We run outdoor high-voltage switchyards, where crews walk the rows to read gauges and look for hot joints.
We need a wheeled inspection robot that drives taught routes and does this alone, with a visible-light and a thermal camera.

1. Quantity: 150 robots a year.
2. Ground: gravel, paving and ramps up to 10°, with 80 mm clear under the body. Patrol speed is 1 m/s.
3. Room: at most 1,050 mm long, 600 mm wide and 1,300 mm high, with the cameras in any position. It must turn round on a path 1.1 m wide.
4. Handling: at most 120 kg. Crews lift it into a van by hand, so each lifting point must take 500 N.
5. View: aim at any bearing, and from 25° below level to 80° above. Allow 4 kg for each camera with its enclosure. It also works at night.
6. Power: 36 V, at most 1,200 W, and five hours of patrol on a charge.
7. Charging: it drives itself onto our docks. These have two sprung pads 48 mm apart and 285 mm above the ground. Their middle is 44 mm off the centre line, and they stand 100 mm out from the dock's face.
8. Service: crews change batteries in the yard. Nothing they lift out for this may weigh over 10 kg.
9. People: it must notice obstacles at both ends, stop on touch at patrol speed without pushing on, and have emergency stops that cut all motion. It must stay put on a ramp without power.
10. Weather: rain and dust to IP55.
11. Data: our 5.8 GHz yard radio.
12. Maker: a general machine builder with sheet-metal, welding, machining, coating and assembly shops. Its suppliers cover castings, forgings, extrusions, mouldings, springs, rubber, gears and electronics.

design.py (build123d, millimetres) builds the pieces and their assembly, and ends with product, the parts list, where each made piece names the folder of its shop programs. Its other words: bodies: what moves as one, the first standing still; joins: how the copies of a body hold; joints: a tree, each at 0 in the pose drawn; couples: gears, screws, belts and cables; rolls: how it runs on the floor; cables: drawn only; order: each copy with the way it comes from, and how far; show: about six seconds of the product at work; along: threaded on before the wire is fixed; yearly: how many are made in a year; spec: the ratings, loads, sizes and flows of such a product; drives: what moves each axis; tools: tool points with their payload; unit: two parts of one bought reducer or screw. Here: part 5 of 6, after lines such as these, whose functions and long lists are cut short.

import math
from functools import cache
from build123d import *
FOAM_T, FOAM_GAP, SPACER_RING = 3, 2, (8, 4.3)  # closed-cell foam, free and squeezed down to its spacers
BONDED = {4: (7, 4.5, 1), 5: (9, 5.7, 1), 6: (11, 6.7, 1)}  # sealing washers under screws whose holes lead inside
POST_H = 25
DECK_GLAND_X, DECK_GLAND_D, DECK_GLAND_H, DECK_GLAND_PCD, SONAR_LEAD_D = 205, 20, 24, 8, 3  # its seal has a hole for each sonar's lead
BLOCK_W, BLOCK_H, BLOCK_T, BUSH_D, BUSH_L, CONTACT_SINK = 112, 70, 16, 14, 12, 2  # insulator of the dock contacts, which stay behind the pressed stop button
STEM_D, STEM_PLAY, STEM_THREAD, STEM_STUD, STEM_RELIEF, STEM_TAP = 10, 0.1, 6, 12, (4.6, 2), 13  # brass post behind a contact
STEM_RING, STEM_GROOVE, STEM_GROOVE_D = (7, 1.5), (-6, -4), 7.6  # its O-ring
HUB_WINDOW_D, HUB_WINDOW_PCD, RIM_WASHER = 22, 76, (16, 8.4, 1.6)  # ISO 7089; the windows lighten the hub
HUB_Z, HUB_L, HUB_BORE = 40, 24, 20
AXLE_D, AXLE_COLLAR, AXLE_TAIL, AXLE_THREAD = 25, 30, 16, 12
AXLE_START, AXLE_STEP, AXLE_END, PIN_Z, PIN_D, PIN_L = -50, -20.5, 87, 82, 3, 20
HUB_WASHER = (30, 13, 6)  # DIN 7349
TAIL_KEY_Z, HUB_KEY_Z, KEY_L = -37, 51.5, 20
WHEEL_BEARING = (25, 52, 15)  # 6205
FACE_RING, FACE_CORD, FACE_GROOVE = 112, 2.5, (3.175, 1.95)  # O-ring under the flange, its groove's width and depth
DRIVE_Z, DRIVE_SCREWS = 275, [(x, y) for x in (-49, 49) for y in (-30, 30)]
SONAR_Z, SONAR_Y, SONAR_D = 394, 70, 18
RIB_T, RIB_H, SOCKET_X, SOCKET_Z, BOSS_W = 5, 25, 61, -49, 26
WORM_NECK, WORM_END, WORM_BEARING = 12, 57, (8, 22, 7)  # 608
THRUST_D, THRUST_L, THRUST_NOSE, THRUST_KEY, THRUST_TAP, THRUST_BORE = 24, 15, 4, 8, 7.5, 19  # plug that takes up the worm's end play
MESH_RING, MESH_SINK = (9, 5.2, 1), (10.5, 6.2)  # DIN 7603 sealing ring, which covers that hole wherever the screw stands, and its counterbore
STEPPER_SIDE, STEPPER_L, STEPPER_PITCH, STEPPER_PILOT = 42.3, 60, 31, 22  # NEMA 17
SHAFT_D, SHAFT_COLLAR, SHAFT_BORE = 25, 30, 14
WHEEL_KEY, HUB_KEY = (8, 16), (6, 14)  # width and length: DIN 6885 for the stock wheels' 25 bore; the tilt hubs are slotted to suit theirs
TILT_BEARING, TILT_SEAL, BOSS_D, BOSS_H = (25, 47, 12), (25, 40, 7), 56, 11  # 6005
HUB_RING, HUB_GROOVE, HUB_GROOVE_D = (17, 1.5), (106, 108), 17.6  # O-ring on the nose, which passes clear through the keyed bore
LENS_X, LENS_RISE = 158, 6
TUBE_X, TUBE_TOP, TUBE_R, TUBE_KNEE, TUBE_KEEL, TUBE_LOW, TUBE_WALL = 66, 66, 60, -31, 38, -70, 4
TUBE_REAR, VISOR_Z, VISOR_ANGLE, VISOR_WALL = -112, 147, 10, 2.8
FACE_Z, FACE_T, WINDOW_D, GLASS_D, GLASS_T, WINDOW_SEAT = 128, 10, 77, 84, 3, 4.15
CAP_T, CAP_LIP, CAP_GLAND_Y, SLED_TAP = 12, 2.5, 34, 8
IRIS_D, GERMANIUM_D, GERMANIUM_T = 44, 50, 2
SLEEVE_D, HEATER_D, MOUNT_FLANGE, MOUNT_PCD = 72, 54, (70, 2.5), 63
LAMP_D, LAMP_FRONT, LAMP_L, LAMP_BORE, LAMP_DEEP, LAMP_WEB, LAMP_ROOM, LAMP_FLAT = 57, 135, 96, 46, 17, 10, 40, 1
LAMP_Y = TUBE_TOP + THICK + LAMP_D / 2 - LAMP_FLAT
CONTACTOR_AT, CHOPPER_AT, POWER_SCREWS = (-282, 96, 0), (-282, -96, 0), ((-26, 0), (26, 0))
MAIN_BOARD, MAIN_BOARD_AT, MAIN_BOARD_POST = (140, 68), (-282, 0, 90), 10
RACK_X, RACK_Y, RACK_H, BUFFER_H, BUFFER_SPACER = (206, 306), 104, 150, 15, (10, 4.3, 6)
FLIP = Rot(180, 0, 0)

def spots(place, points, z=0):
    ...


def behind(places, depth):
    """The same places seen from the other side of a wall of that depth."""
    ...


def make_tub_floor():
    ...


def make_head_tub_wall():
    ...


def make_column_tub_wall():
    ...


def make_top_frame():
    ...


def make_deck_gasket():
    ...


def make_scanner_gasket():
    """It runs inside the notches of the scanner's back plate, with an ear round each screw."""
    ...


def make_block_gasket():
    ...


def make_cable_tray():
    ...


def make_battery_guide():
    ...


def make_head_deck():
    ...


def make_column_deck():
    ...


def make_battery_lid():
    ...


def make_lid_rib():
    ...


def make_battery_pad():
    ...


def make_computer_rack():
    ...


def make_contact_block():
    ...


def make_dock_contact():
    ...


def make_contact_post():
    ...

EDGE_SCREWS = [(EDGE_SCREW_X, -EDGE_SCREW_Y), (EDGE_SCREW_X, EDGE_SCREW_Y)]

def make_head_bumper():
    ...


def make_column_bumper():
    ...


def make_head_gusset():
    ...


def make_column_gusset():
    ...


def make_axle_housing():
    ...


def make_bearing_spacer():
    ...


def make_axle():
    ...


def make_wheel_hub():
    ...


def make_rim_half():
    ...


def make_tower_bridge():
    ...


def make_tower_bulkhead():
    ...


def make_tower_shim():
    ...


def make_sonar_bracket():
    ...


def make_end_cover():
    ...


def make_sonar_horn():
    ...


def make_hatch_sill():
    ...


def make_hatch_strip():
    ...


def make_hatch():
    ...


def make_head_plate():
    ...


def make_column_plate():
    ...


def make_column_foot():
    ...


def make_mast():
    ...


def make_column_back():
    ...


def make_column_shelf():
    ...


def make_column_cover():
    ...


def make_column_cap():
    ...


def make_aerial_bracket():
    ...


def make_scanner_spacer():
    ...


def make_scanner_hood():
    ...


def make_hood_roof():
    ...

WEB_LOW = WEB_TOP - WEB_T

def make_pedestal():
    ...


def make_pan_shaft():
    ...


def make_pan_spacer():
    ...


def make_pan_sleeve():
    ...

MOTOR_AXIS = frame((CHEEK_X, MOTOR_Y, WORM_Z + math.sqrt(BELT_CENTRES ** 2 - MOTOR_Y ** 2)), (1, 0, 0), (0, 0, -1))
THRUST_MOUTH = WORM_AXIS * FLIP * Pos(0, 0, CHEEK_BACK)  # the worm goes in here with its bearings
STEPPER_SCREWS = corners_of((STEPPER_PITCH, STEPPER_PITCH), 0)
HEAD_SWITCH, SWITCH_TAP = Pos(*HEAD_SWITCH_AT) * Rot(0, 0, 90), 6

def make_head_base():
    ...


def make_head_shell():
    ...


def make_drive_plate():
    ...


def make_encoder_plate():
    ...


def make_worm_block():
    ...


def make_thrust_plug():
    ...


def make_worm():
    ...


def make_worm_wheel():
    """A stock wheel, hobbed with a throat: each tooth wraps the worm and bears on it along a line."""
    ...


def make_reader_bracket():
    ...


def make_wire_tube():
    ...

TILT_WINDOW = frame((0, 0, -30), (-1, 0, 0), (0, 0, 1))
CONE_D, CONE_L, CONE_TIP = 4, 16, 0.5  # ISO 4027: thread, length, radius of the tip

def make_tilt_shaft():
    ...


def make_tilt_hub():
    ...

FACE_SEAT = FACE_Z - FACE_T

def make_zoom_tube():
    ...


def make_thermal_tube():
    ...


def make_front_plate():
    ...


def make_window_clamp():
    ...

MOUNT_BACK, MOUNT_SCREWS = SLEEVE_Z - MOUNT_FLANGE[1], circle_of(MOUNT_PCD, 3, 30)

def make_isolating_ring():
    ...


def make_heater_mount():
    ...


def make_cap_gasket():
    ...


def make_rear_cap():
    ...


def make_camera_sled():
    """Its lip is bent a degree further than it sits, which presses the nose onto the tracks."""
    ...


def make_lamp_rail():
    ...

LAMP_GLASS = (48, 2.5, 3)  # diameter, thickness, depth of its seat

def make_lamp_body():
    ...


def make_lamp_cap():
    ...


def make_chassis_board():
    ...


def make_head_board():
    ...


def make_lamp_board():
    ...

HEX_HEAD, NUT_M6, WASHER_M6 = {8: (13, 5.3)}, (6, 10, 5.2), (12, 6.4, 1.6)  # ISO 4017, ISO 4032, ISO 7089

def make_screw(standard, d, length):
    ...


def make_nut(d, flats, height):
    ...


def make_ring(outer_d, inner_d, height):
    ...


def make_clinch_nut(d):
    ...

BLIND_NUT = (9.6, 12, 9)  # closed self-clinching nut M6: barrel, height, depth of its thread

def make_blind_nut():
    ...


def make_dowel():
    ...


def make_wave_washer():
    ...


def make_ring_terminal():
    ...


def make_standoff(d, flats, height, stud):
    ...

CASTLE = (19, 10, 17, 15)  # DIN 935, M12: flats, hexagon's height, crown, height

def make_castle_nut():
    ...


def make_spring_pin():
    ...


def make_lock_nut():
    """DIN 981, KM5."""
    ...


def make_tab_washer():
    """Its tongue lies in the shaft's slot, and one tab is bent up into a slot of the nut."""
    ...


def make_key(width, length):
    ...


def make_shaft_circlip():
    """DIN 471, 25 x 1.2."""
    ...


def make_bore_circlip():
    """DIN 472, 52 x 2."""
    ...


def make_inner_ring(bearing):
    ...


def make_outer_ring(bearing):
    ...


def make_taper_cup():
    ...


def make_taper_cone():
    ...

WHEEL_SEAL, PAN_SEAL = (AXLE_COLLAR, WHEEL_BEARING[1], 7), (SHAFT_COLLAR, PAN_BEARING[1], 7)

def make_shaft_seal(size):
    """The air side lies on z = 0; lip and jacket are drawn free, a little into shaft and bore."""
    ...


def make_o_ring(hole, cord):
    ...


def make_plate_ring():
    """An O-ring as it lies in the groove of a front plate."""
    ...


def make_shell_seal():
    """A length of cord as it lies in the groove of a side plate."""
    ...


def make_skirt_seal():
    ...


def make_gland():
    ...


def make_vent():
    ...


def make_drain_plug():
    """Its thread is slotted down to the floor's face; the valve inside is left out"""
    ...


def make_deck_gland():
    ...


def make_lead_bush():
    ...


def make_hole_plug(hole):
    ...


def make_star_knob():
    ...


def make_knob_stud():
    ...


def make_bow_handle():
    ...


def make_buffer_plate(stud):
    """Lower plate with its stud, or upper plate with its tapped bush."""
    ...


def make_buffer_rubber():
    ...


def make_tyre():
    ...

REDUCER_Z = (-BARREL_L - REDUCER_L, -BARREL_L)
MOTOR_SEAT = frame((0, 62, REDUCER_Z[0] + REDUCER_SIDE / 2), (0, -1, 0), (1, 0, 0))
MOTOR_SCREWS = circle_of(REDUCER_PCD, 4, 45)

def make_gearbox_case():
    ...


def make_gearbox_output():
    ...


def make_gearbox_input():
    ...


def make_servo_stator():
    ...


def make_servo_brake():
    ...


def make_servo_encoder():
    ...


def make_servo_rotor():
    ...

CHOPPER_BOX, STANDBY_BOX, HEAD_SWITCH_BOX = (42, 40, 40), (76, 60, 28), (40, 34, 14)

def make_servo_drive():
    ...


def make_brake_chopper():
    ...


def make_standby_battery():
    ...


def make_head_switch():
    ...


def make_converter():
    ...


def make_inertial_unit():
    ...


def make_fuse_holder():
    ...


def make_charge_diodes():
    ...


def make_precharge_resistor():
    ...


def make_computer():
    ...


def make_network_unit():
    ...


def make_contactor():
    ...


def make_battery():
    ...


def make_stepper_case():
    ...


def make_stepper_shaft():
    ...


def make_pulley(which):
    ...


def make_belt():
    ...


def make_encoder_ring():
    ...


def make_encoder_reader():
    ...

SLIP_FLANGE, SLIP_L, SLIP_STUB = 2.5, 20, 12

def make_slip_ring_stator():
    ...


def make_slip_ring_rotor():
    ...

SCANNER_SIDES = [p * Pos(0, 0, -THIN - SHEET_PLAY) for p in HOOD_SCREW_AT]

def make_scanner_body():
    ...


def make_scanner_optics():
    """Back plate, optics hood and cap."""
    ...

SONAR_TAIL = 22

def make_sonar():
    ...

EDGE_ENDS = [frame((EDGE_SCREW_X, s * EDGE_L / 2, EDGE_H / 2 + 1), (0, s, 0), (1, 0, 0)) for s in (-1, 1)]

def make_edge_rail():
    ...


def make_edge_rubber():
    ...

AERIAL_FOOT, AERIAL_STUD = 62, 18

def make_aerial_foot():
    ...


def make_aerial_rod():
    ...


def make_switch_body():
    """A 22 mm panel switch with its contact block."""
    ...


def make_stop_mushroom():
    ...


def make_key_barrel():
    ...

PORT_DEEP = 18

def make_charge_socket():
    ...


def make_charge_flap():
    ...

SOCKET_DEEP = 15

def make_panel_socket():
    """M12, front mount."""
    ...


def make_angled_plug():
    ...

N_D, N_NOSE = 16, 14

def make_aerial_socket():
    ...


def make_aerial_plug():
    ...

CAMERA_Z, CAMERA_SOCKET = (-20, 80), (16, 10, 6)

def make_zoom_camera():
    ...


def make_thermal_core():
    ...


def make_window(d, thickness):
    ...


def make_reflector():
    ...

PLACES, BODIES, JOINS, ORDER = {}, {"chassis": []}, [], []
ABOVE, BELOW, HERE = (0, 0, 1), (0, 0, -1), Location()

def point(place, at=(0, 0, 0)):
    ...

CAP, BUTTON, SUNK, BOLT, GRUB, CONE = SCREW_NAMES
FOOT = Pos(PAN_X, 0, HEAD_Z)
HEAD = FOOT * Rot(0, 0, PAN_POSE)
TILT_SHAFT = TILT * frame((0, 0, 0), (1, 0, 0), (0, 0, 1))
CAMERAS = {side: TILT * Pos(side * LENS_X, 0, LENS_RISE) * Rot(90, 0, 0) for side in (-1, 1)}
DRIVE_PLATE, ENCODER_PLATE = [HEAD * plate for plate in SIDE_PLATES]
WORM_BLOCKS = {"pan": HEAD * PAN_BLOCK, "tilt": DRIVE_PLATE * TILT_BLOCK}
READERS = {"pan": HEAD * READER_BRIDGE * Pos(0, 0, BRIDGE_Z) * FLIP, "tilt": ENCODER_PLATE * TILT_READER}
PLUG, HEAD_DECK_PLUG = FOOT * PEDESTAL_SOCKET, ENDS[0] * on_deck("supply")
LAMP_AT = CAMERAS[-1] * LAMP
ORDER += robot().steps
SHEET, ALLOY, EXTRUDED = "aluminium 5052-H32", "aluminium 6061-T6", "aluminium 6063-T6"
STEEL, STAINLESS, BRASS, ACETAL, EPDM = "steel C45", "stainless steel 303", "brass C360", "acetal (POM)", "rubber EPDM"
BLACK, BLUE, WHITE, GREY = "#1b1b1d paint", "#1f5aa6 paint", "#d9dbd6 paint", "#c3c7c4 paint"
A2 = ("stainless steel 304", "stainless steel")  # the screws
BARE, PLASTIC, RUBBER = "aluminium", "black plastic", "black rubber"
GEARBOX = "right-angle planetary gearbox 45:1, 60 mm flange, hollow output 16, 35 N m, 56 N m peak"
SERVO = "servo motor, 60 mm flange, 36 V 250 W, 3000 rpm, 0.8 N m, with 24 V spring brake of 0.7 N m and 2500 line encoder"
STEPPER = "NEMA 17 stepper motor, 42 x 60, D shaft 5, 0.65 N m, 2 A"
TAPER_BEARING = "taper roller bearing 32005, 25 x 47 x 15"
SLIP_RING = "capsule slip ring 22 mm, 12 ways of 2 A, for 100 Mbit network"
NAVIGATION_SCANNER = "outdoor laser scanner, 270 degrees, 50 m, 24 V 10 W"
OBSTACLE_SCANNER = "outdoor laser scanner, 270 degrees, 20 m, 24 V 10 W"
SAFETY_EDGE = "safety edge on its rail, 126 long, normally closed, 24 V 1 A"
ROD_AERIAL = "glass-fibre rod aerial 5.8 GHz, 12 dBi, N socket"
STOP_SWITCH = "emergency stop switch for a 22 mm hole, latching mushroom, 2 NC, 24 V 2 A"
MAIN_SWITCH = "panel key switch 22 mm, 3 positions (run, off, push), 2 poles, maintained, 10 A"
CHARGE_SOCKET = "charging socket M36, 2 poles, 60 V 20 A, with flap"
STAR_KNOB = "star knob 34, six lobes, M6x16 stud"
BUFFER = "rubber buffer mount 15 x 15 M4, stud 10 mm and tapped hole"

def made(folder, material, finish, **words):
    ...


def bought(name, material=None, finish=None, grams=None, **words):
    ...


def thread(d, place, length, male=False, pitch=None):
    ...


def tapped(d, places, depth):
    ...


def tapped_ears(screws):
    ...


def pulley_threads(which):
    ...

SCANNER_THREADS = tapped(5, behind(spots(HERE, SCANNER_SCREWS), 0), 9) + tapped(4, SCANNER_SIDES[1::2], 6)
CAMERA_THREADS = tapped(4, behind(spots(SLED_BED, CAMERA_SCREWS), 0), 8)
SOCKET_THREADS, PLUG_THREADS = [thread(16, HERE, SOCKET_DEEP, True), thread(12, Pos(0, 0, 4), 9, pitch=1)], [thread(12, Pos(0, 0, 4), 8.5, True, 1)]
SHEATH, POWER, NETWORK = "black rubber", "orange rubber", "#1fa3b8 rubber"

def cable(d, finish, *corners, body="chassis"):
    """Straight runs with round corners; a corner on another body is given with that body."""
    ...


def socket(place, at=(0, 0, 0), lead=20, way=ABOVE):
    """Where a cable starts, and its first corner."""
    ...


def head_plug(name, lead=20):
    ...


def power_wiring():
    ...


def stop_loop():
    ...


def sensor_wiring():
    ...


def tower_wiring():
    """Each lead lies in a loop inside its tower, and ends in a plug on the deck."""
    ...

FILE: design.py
def head_wiring():
    cable(5, SHEATH, point(PLUG, (0, 0, -SOCKET_DEEP)), point(FOOT, (11, 0, SOCKET_Z - 3)))
    cable(5, SHEATH, point(HEAD, (0, 0, WEB_LOW + SLIP_STUB)), point(HEAD, (0, 0, 86)), point(HEAD, (-34, 14, 76)), *head_plug("supply", 18)[::-1], body="head")
    stepper = [socket(carrier * MOTOR_AXIS, (-STEPPER_SIDE / 2 - 3, 0, 6 - STEPPER_L), 20, (-1, 0, 0)) for carrier in WORM_BLOCKS.values()]
    cable(3, SHEATH, *stepper[0], point(HEAD, (-48, 48, 126)), *head_plug("pan motor", 18)[::-1], body="head")
    cable(3, SHEATH, *stepper[1], *head_plug("tilt motor", 22)[::-1], body="head")
    cable(3, SHEATH, *socket(READERS["pan"], (34, 14, 9), 14, (0, 1, 0)), *head_plug("pan encoder", 16)[::-1], body="head")
    cable(3, SHEATH, *socket(READERS["tilt"], (34, -14, 9), 22, (0, -1, 0)), *head_plug("tilt encoder", 16)[::-1], body="head")
    cable(4, SHEATH, *socket(ENCODER_PLATE * HEAD_SWITCH, (8, -12, HEAD_SWITCH_BOX[2]), 24), *head_plug("switch", 28)[::-1], body="head")
    back, aside, turn = CAMERA_Z[0], 33, TUBE_REAR + 14  # each lead doubles back behind its camera, which lets the sled come half out
    for side, name in ((-1, "zoom camera"), (1, "thermal core")):
        shaft = [point(TILT_SHAFT, (x, -2.2 * side, z)) for x, z in ((-27, TILT_WINDOW.position.Z), (0, TILT_WINDOW.position.Z), (0, side * (LENS_X - aside)))]
        loop = [point(CAMERAS[side], (x, -LENS_RISE, z)) for x, z in ((-side * aside, turn), (0, turn), (0, back - CAMERA_SOCKET[2]))]
        cable(4, SHEATH, *head_plug(name, 36), *[("cameras", corner) for corner in shaft + loop], body="head")
    for x, finish in ((-2, SHEATH), (2, POWER)):
        heater = socket(CAMERAS[1], (x, HEATER_D / 2 + 0.5, FACE_SEAT + MOUNT_BACK - 6), 10, (0, 1, 0))
        cable(1.5, finish, *socket(CAMERAS[1], (x, 12, back), back - turn, BELOW), point(CAMERAS[1], (x, HEATER_D / 2 + 10, turn)), *heater[::-1], body="cameras")
    cable(4, SHEATH, point(LAMP_AT, (0, 0, -LAMP_DEEP)), *[point(CAMERAS[-1], p) for p in ((0, LAMP_Y, -4), (0, TUBE_TOP + 9, -50), (0, TUBE_TOP + 9, -164), (0, CAP_GLAND_Y, -164),
          (0, CAP_GLAND_Y, -80), (0, 18, -45), (0, 18, back))], body="cameras")


for wiring in (power_wiring, stop_loop, sensor_wiring, tower_wiring, head_wiring):
    wiring()

if __name__ == "__main__":
    assembly = Compound(children=[
        *[place * make_tub_floor() for place in PLACES["Tub floor"]],  # Tub floor
        *[place * make_head_tub_wall() for place in PLACES["Head tub wall"]],  # Head tub wall
        *[place * make_column_tub_wall() for place in PLACES["Column tub wall"]],  # Column tub wall
        *[place * make_top_frame() for place in PLACES["Top frame"]],  # Top frame
        *[place * make_battery_guide() for place in PLACES["Battery guide"]],  # Battery guide
        *[place * make_head_deck() for place in PLACES["Head deck"]],  # Head deck
        *[place * make_column_deck() for place in PLACES["Column deck"]],  # Column deck
        *[place * make_battery_lid() for place in PLACES["Battery lid"]],  # Battery lid
        *[place * make_lid_rib() for place in PLACES["Lid rib"]],  # Lid rib
        *[place * make_cable_tray() for place in PLACES["Cable tray"]],  # Cable tray
        *[place * make_tower_bridge() for place in PLACES["Tower bridge"]],  # Tower bridge
        *[place * make_tower_bulkhead() for place in PLACES["Tower bulkhead"]],  # Tower bulkhead
        *[place * make_tower_shim() for place in PLACES["Tower shim"]],  # Tower shim
        *[place * make_sonar_bracket() for place in PLACES["Sonar bracket"]],  # Sonar bracket
        *[place * make_column_foot() for place in PLACES["Column foot"]],  # Column foot
        *[place * make_mast() for place in PLACES["Mast"]],  # Mast
        *[place * make_column_back() for place in PLACES["Column back"]],  # Column back
        *[place * make_column_shelf() for place in PLACES["Column shelf"]],  # Column shelf
        *[place * make_column_cover() for place in PLACES["Column cover"]],  # Column cover
        *[place * make_column_cap() for place in PLACES["Column cap"]],  # Column cap
        *[place * make_aerial_bracket() for place in PLACES["Aerial bracket"]],  # Aerial bracket
        *[place * make_scanner_spacer() for place in PLACES["Scanner spacer"]],  # Scanner spacer
        *[place * make_end_cover() for place in PLACES["End cover"]],  # End cover
        *[place * make_hatch_sill() for place in PLACES["Hatch sill"]],  # Hatch sill
        *[place * make_hatch() for place in PLACES["Hatch"]],  # Hatch
        *[place * make_scanner_hood() for place in PLACES["Scanner hood"]],  # Scanner hood
        *[place * make_hood_roof() for place in PLACES["Hood roof"]],  # Hood roof
        *[place * make_computer_rack() for place in PLACES["Computer rack"]],  # Computer rack
        *[place * make_reader_bracket() for place in PLACES["Reader bracket"]],  # Reader bracket
        *[place * make_window_clamp() for place in PLACES["Window clamp"]],  # Window clamp
        *[place * make_camera_sled() for place in PLACES["Camera sled"]],  # Camera sled
        *[place * make_lamp_rail() for place in PLACES["Lamp rail"]],  # Lamp rail
        *[place * make_scanner_gasket() for place in PLACES["Scanner gasket"]],  # Scanner gasket
        *[place * make_block_gasket() for place in PLACES["Block gasket"]],  # Block gasket
        *[place * make_hatch_strip() for place in PLACES["Hatch strip"]],  # Hatch strip
        *[place * make_cap_gasket() for place in PLACES["Cap gasket"]],  # Cap gasket
        *[place * make_deck_gasket() for place in PLACES["Deck gasket"]],  # Deck gasket
        *[place * make_battery_pad() for place in PLACES["Battery pad"]],  # Battery pad
        *[place * make_contact_block() for place in PLACES["Contact block"]],  # Contact block
        *[place * make_isolating_ring() for place in PLACES["Isolating ring"]],  # Isolating ring
        *[place * make_dock_contact() for place in PLACES["Dock contact"]],  # Dock contact
        *[place * make_contact_post() for place in PLACES["Contact post"]],  # Contact post
        *[place * make_head_bumper() for place in PLACES["Head bumper"]],  # Head bumper
        *[place * make_column_bumper() for place in PLACES["Column bumper"]],  # Column bumper
        *[place * make_head_gusset() for place in PLACES["Head gusset"]],  # Head gusset
        *[place * make_column_gusset() for place in PLACES["Column gusset"]],  # Column gusset
        *[place * make_axle_housing() for place in PLACES["Axle housing"]],  # Axle housing
        *[place * make_bearing_spacer() for place in PLACES["Bearing spacer"]],  # Bearing spacer
        *[place * make_pan_sleeve() for place in PLACES["Pan sleeve"]],  # Pan sleeve
        *[place * make_worm_block() for place in PLACES["Worm block"]],  # Worm block
        *[place * make_thrust_plug() for place in PLACES["Thrust plug"]],  # Thrust plug
        *[place * make_heater_mount() for place in PLACES["Heater mount"]],  # Heater mount
        *[place * make_wire_tube() for place in PLACES["Wire tube"]],  # Wire tube
        *[place * make_tilt_hub() for place in PLACES["Tilt hub"]],  # Tilt hub
        *[place * make_axle() for place in PLACES["Axle"]],  # Axle
        *[place * make_wheel_hub() for place in PLACES["Wheel hub"]],  # Wheel hub
        *[place * make_rim_half() for place in PLACES["Rim half"]],  # Rim half
        *[place * make_head_plate() for place in PLACES["Head plate"]],  # Head plate
        *[place * make_column_plate() for place in PLACES["Column plate"]],  # Column plate
        *[place * make_pedestal() for place in PLACES["Pedestal"]],  # Pedestal
        *[place * make_pan_shaft() for place in PLACES["Pan shaft"]],  # Pan shaft
        *[place * make_tilt_shaft() for place in PLACES["Tilt shaft"]],  # Tilt shaft
        *[place * make_head_base() for place in PLACES["Head base"]],  # Head base
        *[place * make_drive_plate() for place in PLACES["Drive plate"]],  # Drive plate
        *[place * make_encoder_plate() for place in PLACES["Encoder plate"]],  # Encoder plate
        *[place * make_front_plate() for place in PLACES["Front plate"]],  # Front plate
        *[place * make_rear_cap() for place in PLACES["Rear cap"]],  # Rear cap
        *[place * make_lamp_body() for place in PLACES["Lamp body"]],  # Lamp body
        *[place * make_lamp_cap() for place in PLACES["Lamp cap"]],  # Lamp cap
        *[place * make_head_shell() for place in PLACES["Head shell"]],  # Head shell
        *[place * make_zoom_tube() for place in PLACES["Zoom tube"]],  # Zoom tube
        *[place * make_thermal_tube() for place in PLACES["Thermal tube"]],  # Thermal tube
        *[place * make_worm() for place in PLACES["Worm"]],  # Worm
        *[place * make_chassis_board() for place in PLACES["Chassis board"]],  # Chassis board
        *[place * make_head_board() for place in PLACES["Head board"]],  # Head board
        *[place * make_lamp_board() for place in PLACES["Lamp board"]],  # Lamp board
        *[place * make_sonar_horn() for place in PLACES["Sonar horn"]],  # Sonar horn
        *[place * make_pan_spacer() for place in PLACES["Pan spacer"]],  # Pan spacer
        *[place * make_clinch_nut(4) for place in PLACES["Clinch nut M4"]],  # Clinch nut M4
        *[place * make_clinch_nut(5) for place in PLACES["Clinch nut M5"]],  # Clinch nut M5
        *[place * make_clinch_nut(6) for place in PLACES["Clinch nut M6"]],  # Clinch nut M6
        *[place * make_blind_nut() for place in PLACES["Blind nut M6"]],  # Blind nut M6
        *[place * make_screw(BOLT, 8, 16) for place in PLACES["Rim bolt"]],  # Rim bolt
        *[place * make_screw(BOLT, 8, 16) for place in PLACES["Yellow rim bolt"]],  # Yellow rim bolt
        *[place * make_ring(*RIM_WASHER) for place in PLACES["Rim washer"]],  # Rim washer
        *[place * make_nut(*NUT_M6) for place in PLACES["Nut M6"]],  # Nut M6
        *[place * make_ring(*WASHER_M6) for place in PLACES["Washer M6"]],  # Washer M6
        *[place * make_ring_terminal() for place in PLACES["Ring terminal"]],  # Ring terminal
        *[place * make_dowel() for place in PLACES["Dowel"]],  # Dowel
        *[place * make_ring(*HUB_WASHER) for place in PLACES["Hub washer"]],  # Hub washer
        *[place * make_castle_nut() for place in PLACES["Castle nut"]],  # Castle nut
        *[place * make_spring_pin() for place in PLACES["Spring pin"]],  # Spring pin
        *[place * make_nut(18, 24, 4) for place in PLACES["Sonar nut"]],  # Sonar nut
        *[place * make_nut(12, 15, 2.8) for place in PLACES["Gland nut"]],  # Gland nut
        *[place * make_nut(DECK_GLAND_D, 24, 3) for place in PLACES["Deck gland nut"]],  # Deck gland nut
        *[place * make_nut(16, 19, 4) for place in PLACES["Aerial nut"]],  # Aerial nut
        *[place * make_nut(16, 19, 2.8) for place in PLACES["Socket nut"]],  # Socket nut
        *[place * make_nut(22, 26, 4) for place in PLACES["Switch nut"]],  # Switch nut
        *[place * make_nut(THRUST_D, 30, 4) for place in PLACES["Thrust nut"]],  # Thrust nut
        *[place * make_nut(36, 41, 5) for place in PLACES["Charge socket nut"]],  # Charge socket nut
        *[place * make_lock_nut() for place in PLACES["Shaft lock nut"]],  # Shaft lock nut
        *[place * make_tab_washer() for place in PLACES["Tab washer"]],  # Tab washer
        *[place * make_standoff(3, 5.5, MAIN_BOARD_POST, 4) for place in PLACES["Board standoff"]],  # Board standoff
        *[place * make_standoff(4, 7, POST_H, 8) for place in PLACES["Sill standoff"]],  # Sill standoff
        *[place * make_ring(*SPACER_RING, FOAM_GAP) for place in PLACES["Gasket spacer"]],  # Gasket spacer
        *[place * make_ring(*BUFFER_SPACER) for place in PLACES["Buffer spacer"]],  # Buffer spacer
        *[place * make_ring(*BONDED[4]) for place in PLACES["Bonded seal M4"]],  # Bonded seal M4
        *[place * make_ring(*BONDED[5]) for place in PLACES["Bonded seal M5"]],  # Bonded seal M5
        *[place * make_ring(*BONDED[6]) for place in PLACES["Bonded seal M6"]],  # Bonded seal M6
        *[place * make_ring(*BONDED[4]) for place in PLACES["Black seal M4"]],  # Black seal M4
        *[place * make_ring(*MESH_RING) for place in PLACES["Sealing ring"]],  # Sealing ring
        *[place * make_key(5, KEY_L) for place in PLACES["Key 5x20"]],  # Key 5x20
        *[place * make_key(6, KEY_L) for place in PLACES["Key 6x20"]],  # Key 6x20
        *[place * make_key(*HUB_KEY) for place in PLACES["Key 6x14"]],  # Key 6x14
        *[place * make_key(*WHEEL_KEY) for place in PLACES["Key 8x16"]],  # Key 8x16
        *[place * make_shaft_circlip() for place in PLACES["Shaft circlip"]],  # Shaft circlip
        *[place * make_bore_circlip() for place in PLACES["Bore circlip"]],  # Bore circlip
        *[place * make_wave_washer() for place in PLACES["Wave washer"]],  # Wave washer
        *[place * make_outer_ring(WHEEL_BEARING) for place in PLACES["Wheel bearing outer ring"]],  # Wheel bearing outer ring
        *[place * make_inner_ring(WHEEL_BEARING) for place in PLACES["Wheel bearing inner ring"]],  # Wheel bearing inner ring
        *[place * make_outer_ring(TILT_BEARING) for place in PLACES["Tilt bearing outer ring"]],  # Tilt bearing outer ring
        *[place * make_inner_ring(TILT_BEARING) for place in PLACES["Tilt bearing inner ring"]],  # Tilt bearing inner ring
        *[place * make_outer_ring(WORM_BEARING) for place in PLACES["Worm bearing outer ring"]],  # Worm bearing outer ring
        *[place * make_inner_ring(WORM_BEARING) for place in PLACES["Worm bearing inner ring"]],  # Worm bearing inner ring
        *[place * make_taper_cup() for place in PLACES["Pan bearing cup"]],  # Pan bearing cup
        *[place * make_taper_cone() for place in PLACES["Pan bearing cone"]],  # Pan bearing cone
        *[place * make_shaft_seal(WHEEL_SEAL) for place in PLACES["Wheel seal"]],  # Wheel seal
        *[place * make_shaft_seal(PAN_SEAL) for place in PLACES["Pan seal"]],  # Pan seal
        *[place * make_shaft_seal(TILT_SEAL) for place in PLACES["Tilt seal"]],  # Tilt seal
        *[place * make_o_ring(FACE_RING, FACE_CORD) for place in PLACES["Flange O-ring"]],  # Flange O-ring
        *[place * make_o_ring(46, 1.5) for place in PLACES["Germanium O-ring"]],  # Germanium O-ring
        *[place * make_o_ring(*HUB_RING) for place in PLACES["Hub O-ring"]],  # Hub O-ring
        *[place * make_o_ring(*STEM_RING) for place in PLACES["Post O-ring"]],  # Post O-ring
        *[place * make_plate_ring() for place in PLACES["Plate O-ring"]],  # Plate O-ring
        *[place * make_o_ring(80, 1.5) for place in PLACES["Window O-ring"]],  # Window O-ring
        *[place * make_shell_seal() for place in PLACES["Shell seal"]],  # Shell seal
        *[place * make_skirt_seal() for place in PLACES["Skirt seal"]],  # Skirt seal
        *[place * make_gland() for place in PLACES["Cable gland"]],  # Cable gland
        *[place * make_vent() for place in PLACES["Pressure vent"]],  # Pressure vent
        *[place * make_drain_plug() for place in PLACES["Drain plug"]],  # Drain plug
        *[place * make_deck_gland() for place in PLACES["Deck gland"]],  # Deck gland
        *[place * make_lead_bush() for place in PLACES["Lead bush"]],  # Lead bush
        *[place * make_hole_plug(20) for place in PLACES["Hole plug 20"]],  # Hole plug 20
        *[place * make_hole_plug(25) for place in PLACES["Hole plug 25"]],  # Hole plug 25
        *[place * make_star_knob() for place in PLACES["Star knob"]],  # Star knob
        *[place * make_knob_stud() for place in PLACES["Star knob stud"]],  # Star knob stud
        *[place * make_bow_handle() for place in PLACES["Bow handle"]],  # Bow handle
        *[place * make_buffer_plate(10) for place in PLACES["Buffer stud"]],  # Buffer stud
        *[place * make_buffer_rubber() for place in PLACES["Buffer rubber"]],  # Buffer rubber
        *[place * make_buffer_plate(0) for place in PLACES["Buffer bush"]],  # Buffer bush
        *[place * make_tyre() for place in PLACES["Tyre"]],  # Tyre
        *[place * make_gearbox_case() for place in PLACES["Gearbox case"]],  # Gearbox case
        *[place * make_gearbox_output() for place in PLACES["Gearbox output"]],  # Gearbox output
        *[place * make_gearbox_input() for place in PLACES["Gearbox input"]],  # Gearbox input
        *[place * make_servo_stator() for place in PLACES["Servo stator"]],  # Servo stator
        *[place * make_servo_brake() for place in PLACES["Servo brake"]],  # Servo brake
        *[place * make_servo_encoder() for place in PLACES["Servo encoder"]],  # Servo encoder
        *[place * make_servo_rotor() for place in PLACES["Servo rotor"]],  # Servo rotor
        *[place * make_servo_drive() for place in PLACES["Servo drive"]],  # Servo drive
        *[place * make_converter() for place in PLACES["24 V converter"]],  # 24 V converter
        *[place * make_converter() for place in PLACES["12 V converter"]],  # 12 V converter
        *[place * make_inertial_unit() for place in PLACES["Inertial unit"]],  # Inertial unit
        *[place * make_contactor() for place in PLACES["Contactor"]],  # Contactor
        *[place * make_fuse_holder() for place in PLACES["Main fuse"]],  # Main fuse
        *[place * make_fuse_holder() for place in PLACES["Charge fuse"]],  # Charge fuse
        *[place * make_charge_diodes() for place in PLACES["Charge diodes"]],  # Charge diodes
        *[place * make_precharge_resistor() for place in PLACES["Precharge resistor"]],  # Precharge resistor
        *[place * make_brake_chopper() for place in PLACES["Brake chopper"]],  # Brake chopper
        *[place * make_standby_battery() for place in PLACES["Standby battery"]],  # Standby battery
        *[place * make_computer() for place in PLACES["Computer"]],  # Computer
        *[place * make_network_unit() for place in PLACES["Network switch"]],  # Network switch
        *[place * make_head_switch() for place in PLACES["Camera network switch"]],  # Camera network switch
        *[place * make_network_unit() for place in PLACES["Radio bridge"]],  # Radio bridge
        *[place * make_battery() for place in PLACES["Battery"]],  # Battery
        *[place * make_stepper_case() for place in PLACES["Stepper case"]],  # Stepper case
        *[place * make_stepper_shaft() for place in PLACES["Stepper shaft"]],  # Stepper shaft
        *[place * make_pulley(0) for place in PLACES["Motor pulley"]],  # Motor pulley
        *[place * make_pulley(1) for place in PLACES["Worm pulley"]],  # Worm pulley
        *[place * make_belt() for place in PLACES["Timing belt"]],  # Timing belt
        *[place * make_worm_wheel() for place in PLACES["Worm wheel"]],  # Worm wheel
        *[place * make_encoder_ring() for place in PLACES["Encoder ring"]],  # Encoder ring
        *[place * make_encoder_reader() for place in PLACES["Encoder reader"]],  # Encoder reader
        *[place * make_slip_ring_stator() for place in PLACES["Slip ring stator"]],  # Slip ring stator
        *[place * make_slip_ring_rotor() for place in PLACES["Slip ring rotor"]],  # Slip ring rotor
        *[place * make_scanner_optics() for place in PLACES["Navigation scanner optics"]],  # Navigation scanner optics
        *[place * make_scanner_body() for place in PLACES["Navigation scanner body"]],  # Navigation scanner body
        *[place * make_scanner_optics() for place in PLACES["Obstacle scanner optics"]],  # Obstacle scanner optics
        *[place * make_scanner_body() for place in PLACES["Obstacle scanner body"]],  # Obstacle scanner body
        *[place * make_sonar() for place in PLACES["Sonar"]],  # Sonar
        *[place * make_edge_rail() for place in PLACES["Safety edge rail"]],  # Safety edge rail
        *[place * make_edge_rubber() for place in PLACES["Safety edge rubber"]],  # Safety edge rubber
        *[place * make_aerial_foot() for place in PLACES["Aerial foot"]],  # Aerial foot
        *[place * make_aerial_rod() for place in PLACES["Aerial rod"]],  # Aerial rod
        *[place * make_switch_body() for place in PLACES["Stop button body"]],  # Stop button body
        *[place * make_stop_mushroom() for place in PLACES["Stop button head"]],  # Stop button head
        *[place * make_switch_body() for place in PLACES["Key switch body"]],  # Key switch body
        *[place * make_key_barrel() for place in PLACES["Key switch barrel"]],  # Key switch barrel
        *[place * make_charge_socket() for place in PLACES["Charge socket"]],  # Charge socket
        *[place * make_charge_flap() for place in PLACES["Charge socket flap"]],  # Charge socket flap
        *[place * make_panel_socket() for place in PLACES["Panel socket"]],  # Panel socket
        *[place * make_angled_plug() for place in PLACES["Angled plug"]],  # Angled plug
        *[place * make_panel_socket() for place in PLACES["Network socket"]],  # Network socket
        *[place * make_angled_plug() for place in PLACES["Network plug"]],  # Network plug
        *[place * make_aerial_socket() for place in PLACES["Aerial socket"]],  # Aerial socket
        *[place * make_aerial_plug() for place in PLACES["Aerial plug"]],  # Aerial plug
        *[place * make_zoom_camera() for place in PLACES["Zoom camera"]],  # Zoom camera
        *[place * make_thermal_core() for place in PLACES["Thermal core"]],  # Thermal core
        *[place * make_window(GLASS_D, GLASS_T) for place in PLACES["Camera window"]],  # Camera window
        *[place * make_window(GERMANIUM_D, GERMANIUM_T) for place in PLACES["Germanium window"]],  # Germanium window
        *[place * make_window(*LAMP_GLASS[:2]) for place in PLACES["Lamp glass"]],  # Lamp glass
        *[place * make_ring(HEATER_D + 1.2, HEATER_D + 0.1, 9) for place in PLACES["Band heater"]],  # Band heater
        *[place * make_reflector() for place in PLACES["Reflector"]],  # Reflector
        *[place * make_screw(CAP, 3, 20) for place in PLACES["Cap screw M3x20"]],  # Cap screw M3x20
        *[place * make_screw(CAP, 4, 6) for place in PLACES["Cap screw M4x6"]],  # Cap screw M4x6
        *[place * make_screw(CAP, 4, 8) for place in PLACES["Cap screw M4x8"]],  # Cap screw M4x8
        *[place * make_screw(CAP, 4, 16) for place in PLACES["Cap screw M4x16"]],  # Cap screw M4x16
        *[place * make_screw(CAP, 4, 20) for place in PLACES["Cap screw M4x20"]],  # Cap screw M4x20
        *[place * make_screw(CAP, 5, 12) for place in PLACES["Cap screw M5x12"]],  # Cap screw M5x12
        *[place * make_screw(CAP, 5, 16) for place in PLACES["Cap screw M5x16"]],  # Cap screw M5x16
        *[place * make_screw(CAP, 5, 20) for place in PLACES["Cap screw M5x20"]],  # Cap screw M5x20
        *[place * make_screw(CAP, 5, 45) for place in PLACES["Cap screw M5x45"]],  # Cap screw M5x45
        *[place * make_screw(CAP, 6, 14) for place in PLACES["Cap screw M6x14"]],  # Cap screw M6x14
        *[place * make_screw(CAP, 6, 16) for place in PLACES["Cap screw M6x16"]],  # Cap screw M6x16
        *[place * make_screw(CAP, 6, 25) for place in PLACES["Cap screw M6x25"]],  # Cap screw M6x25
        *[place * make_screw(BUTTON, 3, 6) for place in PLACES["Button screw M3x6"]],  # Button screw M3x6
        *[place * make_screw(BUTTON, 3, 8) for place in PLACES["Button screw M3x8"]],  # Button screw M3x8
        *[place * make_screw(BUTTON, 3, 10) for place in PLACES["Button screw M3x10"]],  # Button screw M3x10
        *[place * make_screw(BUTTON, 3, 12) for place in PLACES["Button screw M3x12"]],  # Button screw M3x12
        *[place * make_screw(BUTTON, 4, 6) for place in PLACES["Button screw M4x6"]],  # Button screw M4x6
        *[place * make_screw(BUTTON, 4, 8) for place in PLACES["Button screw M4x8"]],  # Button screw M4x8
        *[place * make_screw(BUTTON, 4, 10) for place in PLACES["Button screw M4x10"]],  # Button screw M4x10
        *[place * make_screw(BUTTON, 4, 12) for place in PLACES["Button screw M4x12"]],  # Button screw M4x12
        *[place * make_screw(BUTTON, 4, 20) for place in PLACES["Button screw M4x20"]],  # Button screw M4x20
        *[place * make_screw(BUTTON, 5, 12) for place in PLACES["Button screw M5x12"]],  # Button screw M5x12
        *[place * make_screw(SUNK, 4, 12) for place in PLACES["Countersunk screw M4x12"]],  # Countersunk screw M4x12
        *[place * make_screw(SUNK, 4, 16) for place in PLACES["Countersunk screw M4x16"]],  # Countersunk screw M4x16
        *[place * make_screw(SUNK, 4, 20) for place in PLACES["Countersunk screw M4x20"]],  # Countersunk screw M4x20
        *[place * make_screw(SUNK, 5, 16) for place in PLACES["Countersunk screw M5x16"]],  # Countersunk screw M5x16
        *[place * make_screw(BUTTON, 4, 12) for place in PLACES["Black screw M4x12"]],  # Black screw M4x12
        *[place * make_screw(GRUB, 3, 4) for place in PLACES["Set screw M3x4"]],  # Set screw M3x4
        *[place * make_screw(CONE, CONE_D, CONE_L) for place in PLACES["Cone screw M4x16"]],  # Cone screw M4x16
    ])

product = {
    "name": "Substation inspection robot",
    "yearly": 150,
    "pieces": {
        "Tub floor": made("tub_floor", SHEET, BLACK),
        "Head tub wall": made("head_tub_wall", SHEET, BLACK),
        "Column tub wall": made("column_tub_wall", SHEET, BLACK),
        "Top frame": made("top_frame", SHEET, BLACK),
        "Battery guide": made("battery_guide", SHEET, BLACK),
        "Head deck": made("head_deck", SHEET, BLACK),
        "Column deck": made("column_deck", SHEET, BLACK),
        "Battery lid": made("battery_lid", SHEET, BLACK),
        "Lid rib": made("lid_rib", SHEET, BLACK),
        "Cable tray": made("cable_tray", SHEET, BLACK),
        "Tower bridge": made("tower_bridge", SHEET, BLACK),
        "Tower bulkhead": made("tower_bulkhead", SHEET, BLACK),
        "Tower shim": made("tower_shim", SHEET, "black anodised aluminium"),
        "Sonar bracket": made("sonar_bracket", SHEET, BLACK),
        "Column foot": made("column_foot", SHEET, BLACK),
        "Mast": made("mast", SHEET, BLACK),
        "Column back": made("column_back", SHEET, BLACK),
        "Column shelf": made("column_shelf", SHEET, BLACK),
        "Column cover": made("column_cover", SHEET, BLACK),
        "Column cap": made("column_cap", SHEET, BLACK),
        "Aerial bracket": made("aerial_bracket", SHEET, BLACK),
        "Scanner spacer": made("scanner_spacer", SHEET, BLACK),
        "End cover": made("end_cover", SHEET, BLUE),
        "Hatch sill": made("hatch_sill", SHEET, BLUE),
        "Hatch": made("hatch", SHEET, BLUE),
        "Scanner hood": made("scanner_hood", SHEET, GREY),
        "Hood roof": made("hood_roof", SHEET, GREY),
        "Computer rack": made("computer_rack", SHEET, BARE),
        "Reader bracket": made("reader_bracket", ALLOY, BARE),
        "Window clamp": made("window_clamp", SHEET, BARE),
        "Camera sled": made("camera_sled", SHEET, BARE),
        "Lamp rail": made("lamp_rail", SHEET, WHITE),
        "Scanner gasket": made("scanner_gasket", EPDM, RUBBER),
        "Block gasket": made("block_gasket", EPDM, RUBBER),
        "Hatch strip": made("hatch_strip", EPDM, RUBBER),
        "Cap gasket": made("cap_gasket", EPDM, RUBBER),
        "Deck gasket": made("deck_gasket", "foam", "dark grey foam"),  # closed-cell EPDM
        "Battery pad": made("battery_pad", "foam", "dark grey foam"),
        "Contact block": made("contact_block", ACETAL, PLASTIC),
        "Isolating ring": made("isolating_ring", ACETAL, PLASTIC),
        "Dock contact": made("dock_contact", "copper", "nickel"),
        "Contact post": made("contact_post", BRASS, "nickel", threads=[thread(STEM_THREAD, Pos(0, 0, -BUSH_L - STEM_RELIEF[1]), STEM_STUD - STEM_RELIEF[1], True)]),
        "Head bumper": made("head_bumper", "mild steel S235", BLACK),
        "Column bumper": made("column_bumper", "mild steel S235", BLACK),
        "Head gusset": made("head_gusset", "mild steel S235", BLACK),
        "Column gusset": made("column_gusset", "mild steel S235", BLACK),
        "Axle housing": made("axle_housing", ALLOY, "black anodised aluminium"),
        "Bearing spacer": made("bearing_spacer", ALLOY, BARE),
        "Pan sleeve": made("pan_sleeve", ALLOY, BARE),
        "Worm block": made("worm_block", ALLOY, BARE, threads=[thread(THRUST_D, THRUST_MOUTH, THRUST_TAP)]),
        "Thrust plug": made("thrust_plug", BRASS, "brass", threads=[thread(THRUST_D, Pos(0, 0, THRUST_L), THRUST_L - THRUST_NOSE, True)]),
        "Heater mount": made("heater_mount", ALLOY, BARE),
        "Wire tube": made("wire_tube", ALLOY, BARE),
        "Tilt hub": made("tilt_hub", ALLOY, "black anodised aluminium"),
        "Axle": made("axle", "alloy steel 42CrMo4", "zinc steel", threads=[thread(AXLE_THREAD, Pos(0, 0, AXLE_END), AXLE_END - HUB_Z - HUB_L - 2, True, 1.75)]),
        "Wheel hub": made("wheel_hub", STEEL, "blackened steel"),
        "Rim half": made("rim_half", "steel DC01", "#e6eaf2 paint"),
        "Head plate": made("head_plate", SHEET, "#c9cacb anodised aluminium"),
        "Column plate": made("column_plate", SHEET, "#c9cacb anodised aluminium"),
        "Pedestal": made("pedestal", "aluminium A356", WHITE),
        "Pan shaft": made("pan_shaft", STAINLESS, "stainless steel"),
        "Tilt shaft": made("tilt_shaft", STAINLESS, "stainless steel"),
        "Head base": made("head_base", ALLOY, WHITE),
        "Drive plate": made("drive_plate", ALLOY, WHITE),
        "Encoder plate": made("encoder_plate", ALLOY, WHITE),
        "Front plate": made("front_plate", ALLOY, WHITE),
        "Rear cap": made("rear_cap", ALLOY, WHITE),
        "Lamp body": made("lamp_body", ALLOY, WHITE),
        "Lamp cap": made("lamp_cap", ALLOY, WHITE),
        "Head shell": made("head_shell", EXTRUDED, WHITE),
        "Zoom tube": made("zoom_tube", EXTRUDED, WHITE),
        "Thermal tube": made("thermal_tube", EXTRUDED, WHITE),
        "Worm": made("worm", "alloy steel 42CrMo4", "steel"),
        "Chassis board": made("chassis_board", "FR4", "green"),
        "Head board": made("head_board", "FR4", "green"),
        "Lamp board": made("lamp_board", "FR4", "black"),
        "Sonar horn": made("sonar_horn", EXTRUDED, BLUE),
        "Pan spacer": made("pan_spacer", STAINLESS, "stainless steel"),
        "Clinch nut M4": bought("CLINCH M4"),
        "Clinch nut M5": bought("CLINCH M5"),
        "Clinch nut M6": bought("CLINCH M6"),
        "Blind nut M6": bought("blind self-clinching nut M6, closed, stainless", *A2, 5, threads=[thread(6, Pos(0, 0, BLIND_NUT[2]), BLIND_NUT[2])]),
        "Rim bolt": bought("ISO4017 M8x16"),
        "Yellow rim bolt": bought("ISO4017 M8x16", finish="brass"),
        "Rim washer": bought("ISO7089 M8"),
        "Nut M6": bought("ISO4032 M6", *A2),
        "Washer M6": bought("ISO7089 M6", *A2),
        "Ring terminal": bought("crimp ring terminal M6, bare, 4-6 mm2", "copper, tinned", "tin", 1.9),
        "Dowel": bought("ISO2338 4x12"),
        "Hub washer": bought("heavy washer DIN 7349, 13 x 30 x 6, yellow zinc", "steel", "brass", 27),

        "Castle nut": bought("castle nut DIN 935 M12, yellow zinc", "steel", "brass", 18, threads=[thread(12, Pos(0, 0, CASTLE[1]), CASTLE[1], pitch=1.75)]),
        "Spring pin": bought("slotted spring pin, 3 mm, 20 long, stainless", "stainless spring steel 301", "stainless steel", 0.7),
        "Sonar nut": bought("hex lock nut M18x1, 24 across flats, 4 high", BRASS, "nickel", 6, threads=[thread(18, Pos(0, 0, 4), 4, pitch=1)]),
        "Gland nut": bought("hex lock nut M12x1.5, 15 across flats, 2.8 high", BRASS, "nickel", 2, threads=[thread(12, Pos(0, 0, 2.8), 2.8, pitch=1.5)]),
        "Deck gland nut": bought("hex lock nut M20x1.5, 24 across flats, 3 high", BRASS, "nickel", 5, threads=[thread(DECK_GLAND_D, Pos(0, 0, 3), 3, pitch=1.5)]),
        "Aerial nut": bought("hex lock nut M16x1, 19 across flats, 4 high", BRASS, "nickel", 4, threads=[thread(16, Pos(0, 0, 4), 4, pitch=1)]),
        "Socket nut": bought("hex lock nut M16x1.5, 19 across flats, 2.8 high", BRASS, "nickel", 3, threads=[thread(16, Pos(0, 0, 2.8), 2.8)]),
        "Switch nut": bought("hex lock nut M22x1.5, 26 across flats, 4 high", BRASS, "nickel", 7, threads=[thread(22, Pos(0, 0, 4), 4, pitch=1.5)]),
        "Thrust nut": bought("hex lock nut M24x1.5, 30 across flats, 4 high", BRASS, "nickel", 11, threads=[thread(THRUST_D, Pos(0, 0, 4), 4)]),
        "Charge socket nut": bought("hex lock nut M36x1.5, 41 across flats, 5 high", BRASS, "nickel", 18, threads=[thread(36, Pos(0, 0, 5), 5, pitch=1.5)]),
        "Shaft lock nut": bought("slotted shaft nut DIN 981 KM5, M25x1.5", "steel", "steel", 30, threads=[thread(SHAFT_D, Pos(0, 0, 7), 7, pitch=1.5)]),
        "Tab washer": bought("tab washer DIN 5406 MB5", "steel", "steel", 6),
        "Board standoff": bought("brass board pillar M3, 10 high, with a stud of 4", BRASS, "brass", 2, threads=[thread(3, HERE, 4, True), thread(3, Pos(0, 0, MAIN_BOARD_POST), 7)]),
        "Sill standoff": bought("male-female hexagon standoff M4 x 25 + 8, 7 across flats, brass", BRASS, "nickel", 9, threads=[thread(4, HERE, 8, True), thread(4, Pos(0, 0, POST_H), 9)]),
        "Gasket spacer": bought("round distance ring, 8 outside, 4.3 bore, 2 high, aluminium", ALLOY, BARE, 0.2),
        "Buffer spacer": bought("round distance ring, 10 outside, 4.3 bore, 6 high, aluminium", ALLOY, BARE, 1),
        "Bonded seal M4": bought("bonded seal M4, 4.5 x 7 x 1, nitrile, stainless", STAINLESS, "stainless steel", 0.15),
        "Bonded seal M5": bought("bonded seal M5, 5.7 x 9 x 1, nitrile, stainless", STAINLESS, "stainless steel", 0.25),
        "Bonded seal M6": bought("bonded seal M6, 6.7 x 11 x 1, nitrile, stainless", STAINLESS, "stainless steel", 0.4),
        "Black seal M4": bought("bonded seal M4, 4.5 x 7 x 1, nitrile, blackened stainless", STAINLESS, "blackened stainless steel", 0.15),
        "Sealing ring": bought("sealing ring DIN 7603 A, 5.2 x 9 x 1, soft aluminium", "aluminium", BARE, 0.1),
        "Key 5x20": bought("parallel key DIN6885 A 5 x 5 x 20, steel C45", STEEL, "steel", 4),
        "Key 6x20": bought("parallel key DIN6885 A 6 x 6 x 20, steel C45", STEEL, "steel", 5),
        "Key 6x14": bought("parallel key DIN6885 A 6 x 6 x 14, steel C45", STEEL, "steel", 4),
        "Key 8x16": bought("parallel key DIN6885 A 8 x 7 x 16, steel C45", STEEL, "steel", 6),
        "Shaft circlip": bought("shaft circlip DIN 471 25 x 1.2, groove 23.9 x 1.3", "spring steel", "blackened spring steel", 1.8, flexible=True),
        "Bore circlip": bought("bore circlip DIN 472 52 x 2, groove 55 x 2.15", "spring steel", "blackened spring steel", 8.8, flexible=True),
        "Wave washer": bought("wave spring washer 31.6 x 26.4 x 0.6, 2.55 free, 110 N at 1.6", "spring steel", "bright steel", 1.1, flexible=True),
        "Wheel bearing outer ring": bought("BEARING 6205"),
        "Wheel bearing inner ring": bought("BEARING 6205"),
        "Tilt bearing outer ring": bought("BEARING 6005"),
        "Tilt bearing inner ring": bought("BEARING 6005"),
        "Worm bearing outer ring": bought("BEARING 608"),
        "Worm bearing inner ring": bought("BEARING 608"),
        "Pan bearing cup": bought(TAPER_BEARING, "bearing steel 100Cr6", "ground steel", 36),
        "Pan bearing cone": bought(TAPER_BEARING, "bearing steel 100Cr6", "ground steel", 74),
        "Wheel seal": bought("rotary shaft seal 30 x 52 x 7, type A, nbr", "rubber NBR", RUBBER, 19),
        "Pan seal": bought("rotary shaft seal 30 x 47 x 7, type A, nbr", "rubber NBR", RUBBER, 15),
        "Tilt seal": bought("rotary shaft seal 25 x 40 x 7, type A, nbr", "rubber NBR", RUBBER, 12),
        "Flange O-ring": bought("ORING 112x2.5"),
        "Germanium O-ring": bought("ORING 46x1.5"),
        "Hub O-ring": bought("ORING 17x1.5"),
        "Post O-ring": bought("ORING 7x1.5"),
        "Plate O-ring": bought("O-ring of 2 mm cord, 130 bore, stretched round its plate", EPDM, RUBBER, 1.6),
        "Window O-ring": bought("ORING 80x1.5"),
        "Shell seal": bought("O-ring cord 1.78 mm, EPDM, cut to length", EPDM, RUBBER, 1.8),
        "Skirt seal": bought("closed-cell EPDM sponge cord 4 mm, cut to length", "foam", "dark grey foam", 0.6),
        "Cable gland": bought("GLAND M12", finish="nickel"),
        "Pressure vent": bought("membrane vent plug M12x1.5, IP67", "PA6", "grey plastic", 3, threads=[thread(12, HERE, 8, True)]),
        "Drain plug": bought("drain plug M12x1.5 with a one-way valve, IP66", "PA6", "grey plastic", 3, threads=[thread(12, HERE, 8, True)]),
        "Deck gland": bought("brass cable gland M20 x 1.5 with O-ring and a seal for five leads of 3 mm, IP68", BRASS, "nickel", 38, threads=[thread(DECK_GLAND_D, HERE, 6, True, 1.5)]),
        "Lead bush": bought("push-in rubber sleeve grommet for a 14 mm hole, 11 long", EPDM, RUBBER, 1),
        "Hole plug 20": bought("hole plug 20 mm, flat head, panel 0.8 to 3.2", "PA6", PLASTIC, 2, flexible=True),
        "Hole plug 25": bought("hole plug 25 mm, flat head, panel 0.8 to 3.2", "PA6", PLASTIC, 2, flexible=True),
        "Star knob": bought(STAR_KNOB, "PA6-GF30", PLASTIC, 11),
        "Star knob stud": bought(STAR_KNOB, STAINLESS, "stainless steel", 10, threads=[thread(6, HERE, 16, True)]),
        "Bow handle": bought("bow handle, 90 centres, counterbored for M5, chrome plated", "zinc", "chrome", 105),
        "Buffer stud": bought(BUFFER, "steel", "zinc steel", 3, threads=[thread(4, HERE, 10, True)]),
        "Buffer rubber": bought(BUFFER, "rubber NR", RUBBER, 2.4),
        "Buffer bush": bought(BUFFER, "steel", "zinc steel", 2.3, threads=[thread(4, Pos(0, 0, BUFFER_H), 4)]),
        "Tyre": bought("ribbed tyre 4.00-6, foam filled, 330 x 88, 120 kg", "rubber NR", "#232326 rubber", 3100),  # drawn solid, with its foam
        "Gearbox case": bought(GEARBOX, "aluminium", "dark grey paint", 1200, threads=tapped(5, spots(HERE, MOTOR_SCREWS, REDUCER_Z[1]) + behind(spots(MOTOR_SEAT, MOTOR_SCREWS), 0), 11)),
        "Gearbox output": bought(GEARBOX, "steel", "steel", 290),
        "Gearbox input": bought(GEARBOX, "steel", "steel", 130),
        "Servo stator": bought(SERVO, "aluminium", BLACK, 800),
        "Servo brake": bought(SERVO, "steel", "dark grey paint", 380),
        "Servo encoder": bought(SERVO, "aluminium", BLACK, 90),
        "Servo rotor": bought(SERVO, "steel", "steel", 330),
        "Servo drive": bought("servo drive 20 to 60 V, 10 A, 20 A peak, CAN, with safe torque off, two limit inputs and brake terminals", "aluminium", BARE, 260, threads=tapped_ears(DRIVE_SCREWS)),
        "24 V converter": bought("DC-DC converter 36 V to 24 V, 8 A, potted", "aluminium", BARE, 240),
        "12 V converter": bought("DC-DC converter 36 V to 12 V, 8 A, potted", "aluminium", BARE, 240),
        "Inertial unit": bought("inertial unit, 6 axes, 5 V 0.3 W, CAN", "aluminium", "orange paint", 40),
        "Contactor": bought("sealed DC contactor 100 A, one make contact and its mirror contact, coil 24 V 0.3 A", "PBT-GF30", PLASTIC, 190),
        "Main fuse": bought("covered two-way block with blade fuses 40 A and 10 A, 58 V, brass inserts", "PBT-GF30", "red plastic", 60, threads=tapped_ears(POWER_SCREWS)),
        "Charge fuse": bought("covered block with a blade fuse 25 A, 58 V, brass inserts", "PBT-GF30", "red plastic", 55, threads=tapped_ears(POWER_SCREWS)),
        "Charge diodes": bought("ideal diode module, two inputs and one output, 60 V 30 A, potted", "aluminium", BARE, 70, threads=tapped_ears(POWER_SCREWS)),
        "Precharge resistor": bought("wirewound resistor in an aluminium case, 47 ohm, 50 W", "aluminium", "#c9a23c anodised aluminium", 30),
        "Brake chopper": bought("brake chopper 48 V with its resistor, 300 J a stop", "aluminium", BARE, 130),
        "Standby battery": bought("standby battery 24 V 0.8 Ah in a flame-retardant box, with charger, protection board, thermistor and switched output", "ABS V0", "dark grey plastic", 200),
        "Computer": bought("fanless computer 12 V 25 W, CAN, RS-485 and network", "aluminium", "dark grey paint", 950),
        "Network switch": bought("network switch, 8 ports, 12 V 3 W", "aluminium", "blue paint", 130),
        "Camera network switch": bought("embedded network switch, 5 ports of 100 Mbit, 12 V 1 W", "aluminium", "blue paint", 35),
        "Radio bridge": bought("radio bridge 5.8 GHz, 12 V 6 W", "aluminium", BARE, 130),
        "Battery": bought("lithium iron phosphate battery 36 V 25 Ah for parallel use, in a flame-retardant box, with protection board, thermistors, switched charge input and a shunt gauge on CAN", "ABS V0", "dark grey plastic", 9000),
        "Stepper case": bought(STEPPER, "steel", BLACK, 480, threads=tapped(3, spots(HERE, STEPPER_SCREWS), 4.5)),
        "Stepper shaft": bought(STEPPER, STAINLESS, "ground steel", 12),
        "Motor pulley": bought("timing pulley HTD 3M, 16 teeth, 9 mm belt, bore 5", ALLOY, BARE, 7, threads=pulley_threads(0)),
        "Worm pulley": bought("timing pulley HTD 3M, 32 teeth, 9 mm belt, bore 8", ALLOY, BARE, 27, threads=pulley_threads(1)),
        "Timing belt": bought("timing belt round-tooth 3 mm, 9 wide, endless, 171 long, 57 teeth", "rubber CR", RUBBER, 3.4, flexible=True),  # tensioned at the motor's slots
        "Worm wheel": bought("throated worm wheel, module 1.5, 50 teeth, for one right-hand start of 18, bore 25 with DIN 6885 keyway 8 wide", "phosphor bronze", "bronze", 450),
        "Encoder ring": bought("magnetic encoder ring 52 x 25 x 10, absolute, 17 bits", "stainless steel 430", "dark grey", 100),
        "Encoder reader": bought("encoder read head, 5 V 0.1 A, SSI", "aluminium", "green paint", 18),
        "Slip ring stator": bought(SLIP_RING, "PC", PLASTIC, 25),
        "Slip ring rotor": bought(SLIP_RING, "PC", PLASTIC, 6),
        "Navigation scanner optics": bought(NAVIGATION_SCANNER, "PC", PLASTIC, 450, threads=SCANNER_THREADS),
        "Navigation scanner body": bought(NAVIGATION_SCANNER, "aluminium", BLACK, 650, threads=tapped(4, SCANNER_SIDES[::2], 6)),
        "Obstacle scanner optics": bought(OBSTACLE_SCANNER, "PC", PLASTIC, 450, threads=SCANNER_THREADS),
        "Obstacle scanner body": bought(OBSTACLE_SCANNER, "aluminium", "#e6e4d8 paint", 650, threads=tapped(4, SCANNER_SIDES[::2], 6)),
        "Sonar": bought("ultrasonic ranger M18x1, 10 to 30 V 0.5 W, RS-485", "PBT-GF30", PLASTIC, 25, threads=[thread(SONAR_D, HERE, SONAR_TAIL, True, 1)]),
        "Safety edge rail": bought(SAFETY_EDGE, "aluminium", BLACK, 70, threads=tapped(4, spots(FLIP, EDGE_SCREWS) + EDGE_ENDS, 7)),
        "Safety edge rubber": bought(SAFETY_EDGE, EPDM, RUBBER, 22),
        "Aerial foot": bought(ROD_AERIAL, "aluminium", "#9fb0c8 paint", 90, threads=[thread(16, HERE, AERIAL_STUD, True, 1)]),
        "Aerial rod": bought(ROD_AERIAL, "glass-fibre tube", "white plastic", 140),
        "Stop button body": bought(STOP_SWITCH, "PA6", PLASTIC, 40, threads=[thread(22, HERE, 14, True, 1.5)]),
        "Stop button head": bought(STOP_SWITCH, "PA6", "#8c1612 plastic", 14),
        "Key switch body": bought(MAIN_SWITCH, "zinc", "chrome", 55, threads=[thread(22, HERE, 14, True, 1.5)]),
        "Key switch barrel": bought(MAIN_SWITCH, BRASS, "nickel", 11),
        "Charge socket": bought(CHARGE_SOCKET, "zinc", "nickel", 85, threads=[thread(36, HERE, PORT_DEEP, True, 1.5)]),
        "Charge socket flap": bought(CHARGE_SOCKET, EPDM, RUBBER, 4),
        "Panel socket": bought("panel socket M12 A, 12 pins, front mount, 30 V, 1.5 A a pin", BRASS, "nickel", 21, threads=SOCKET_THREADS),
        "Angled plug": bought("field-wired cable plug M12 A, 12 pins, angled, 30 V, 1.5 A a pin", "PA6", PLASTIC, 23, threads=PLUG_THREADS),
        "Network socket": bought("panel socket M12 D, 4 pins, front mount, for 100 Mbit network", BRASS, "nickel", 21, threads=SOCKET_THREADS),
        "Network plug": bought("field-wired cable plug M12 D, 4 pins, angled, for 100 Mbit network", "PA6", PLASTIC, 23, threads=PLUG_THREADS),
        "Aerial socket": bought("bulkhead socket, type N, 50 ohm", BRASS, "nickel", 35, threads=[thread(N_D, Pos(0, 0, N_NOSE), 10, True, 1), thread(N_D, HERE, AERIAL_STUD, True, 1)]),
        "Aerial plug": bought("angled clamp plug, type N, 50 ohm", BRASS, "nickel", 40, threads=[thread(N_D, Pos(0, 0, N_NOSE), 8, pitch=1)]),
        "Zoom camera": bought("network block camera 1080p, 30x zoom, 12 V 6 W", "aluminium", "#3a4660 paint", 420, threads=CAMERA_THREADS),
        "Thermal core": bought("network thermal camera core 640 x 480, radiometric, 8 to 14 um, 12 V 4 W", "aluminium", BLACK, 450, threads=CAMERA_THREADS),
        "Camera window": bought("coated glass window 84 x 3", "glass", "clear", 42),
        "Germanium window": bought("coated germanium window 50 x 2", "germanium", "#1d4f78 chrome", 21),
        "Lamp glass": bought("toughened glass disc 48 x 2.5", "glass", "clear", 11),
        "Band heater": bought("foil band heater 24 V 6.5 W with thermostat and thermal fuse", "polyimide", "orange plastic", 2),
        "Reflector": bought("LED reflector 19 mm, 20 degrees", "PC", "chrome", 0.6),
        "Cap screw M3x20": bought("ISO4762 M3x20", *A2),
        "Cap screw M4x6": bought("ISO4762 M4x6", *A2),
        "Cap screw M4x8": bought("ISO4762 M4x8", *A2),
        "Cap screw M4x16": bought("ISO4762 M4x16", *A2),
        "Cap screw M4x20": bought("ISO4762 M4x20", *A2),
        "Cap screw M5x12": bought("ISO4762 M5x12", *A2),
        "Cap screw M5x16": bought("ISO4762 M5x16", *A2),
        "Cap screw M5x20": bought("ISO4762 M5x20", *A2),
        "Cap screw M5x45": bought("ISO4762 M5x45", *A2),
        "Cap screw M6x14": bought("ISO4762 M6x14", *A2),
        "Cap screw M6x16": bought("ISO4762 M6x16", *A2),
        "Cap screw M6x25": bought("ISO4762 M6x25", *A2),
        "Button screw M3x6": bought("ISO7380 M3x6", *A2),
        "Button screw M3x8": bought("ISO7380 M3x8", *A2),
        "Button screw M3x10": bought("ISO7380 M3x10", *A2),
        "Button screw M3x12": bought("ISO7380 M3x12", *A2),
        "Button screw M4x6": bought("ISO7380 M4x6", *A2),
        "Button screw M4x8": bought("ISO7380 M4x8", *A2),
        "Button screw M4x10": bought("ISO7380 M4x10", *A2),
        "Button screw M4x12": bought("ISO7380 M4x12", *A2),
        "Button screw M4x20": bought("ISO7380 M4x20", *A2),
        "Button screw M5x12": bought("ISO7380 M5x12", *A2),
        "Countersunk screw M4x12": bought("ISO10642 M4x12", *A2),
        "Countersunk screw M4x16": bought("ISO10642 M4x16", *A2),
        "Countersunk screw M4x20": bought("ISO10642 M4x20", *A2),
        "Countersunk screw M5x16": bought("ISO10642 M5x16", *A2),
        "Black screw M4x12": bought("ISO7380 M4x12", A2[0], "blackened stainless steel"),
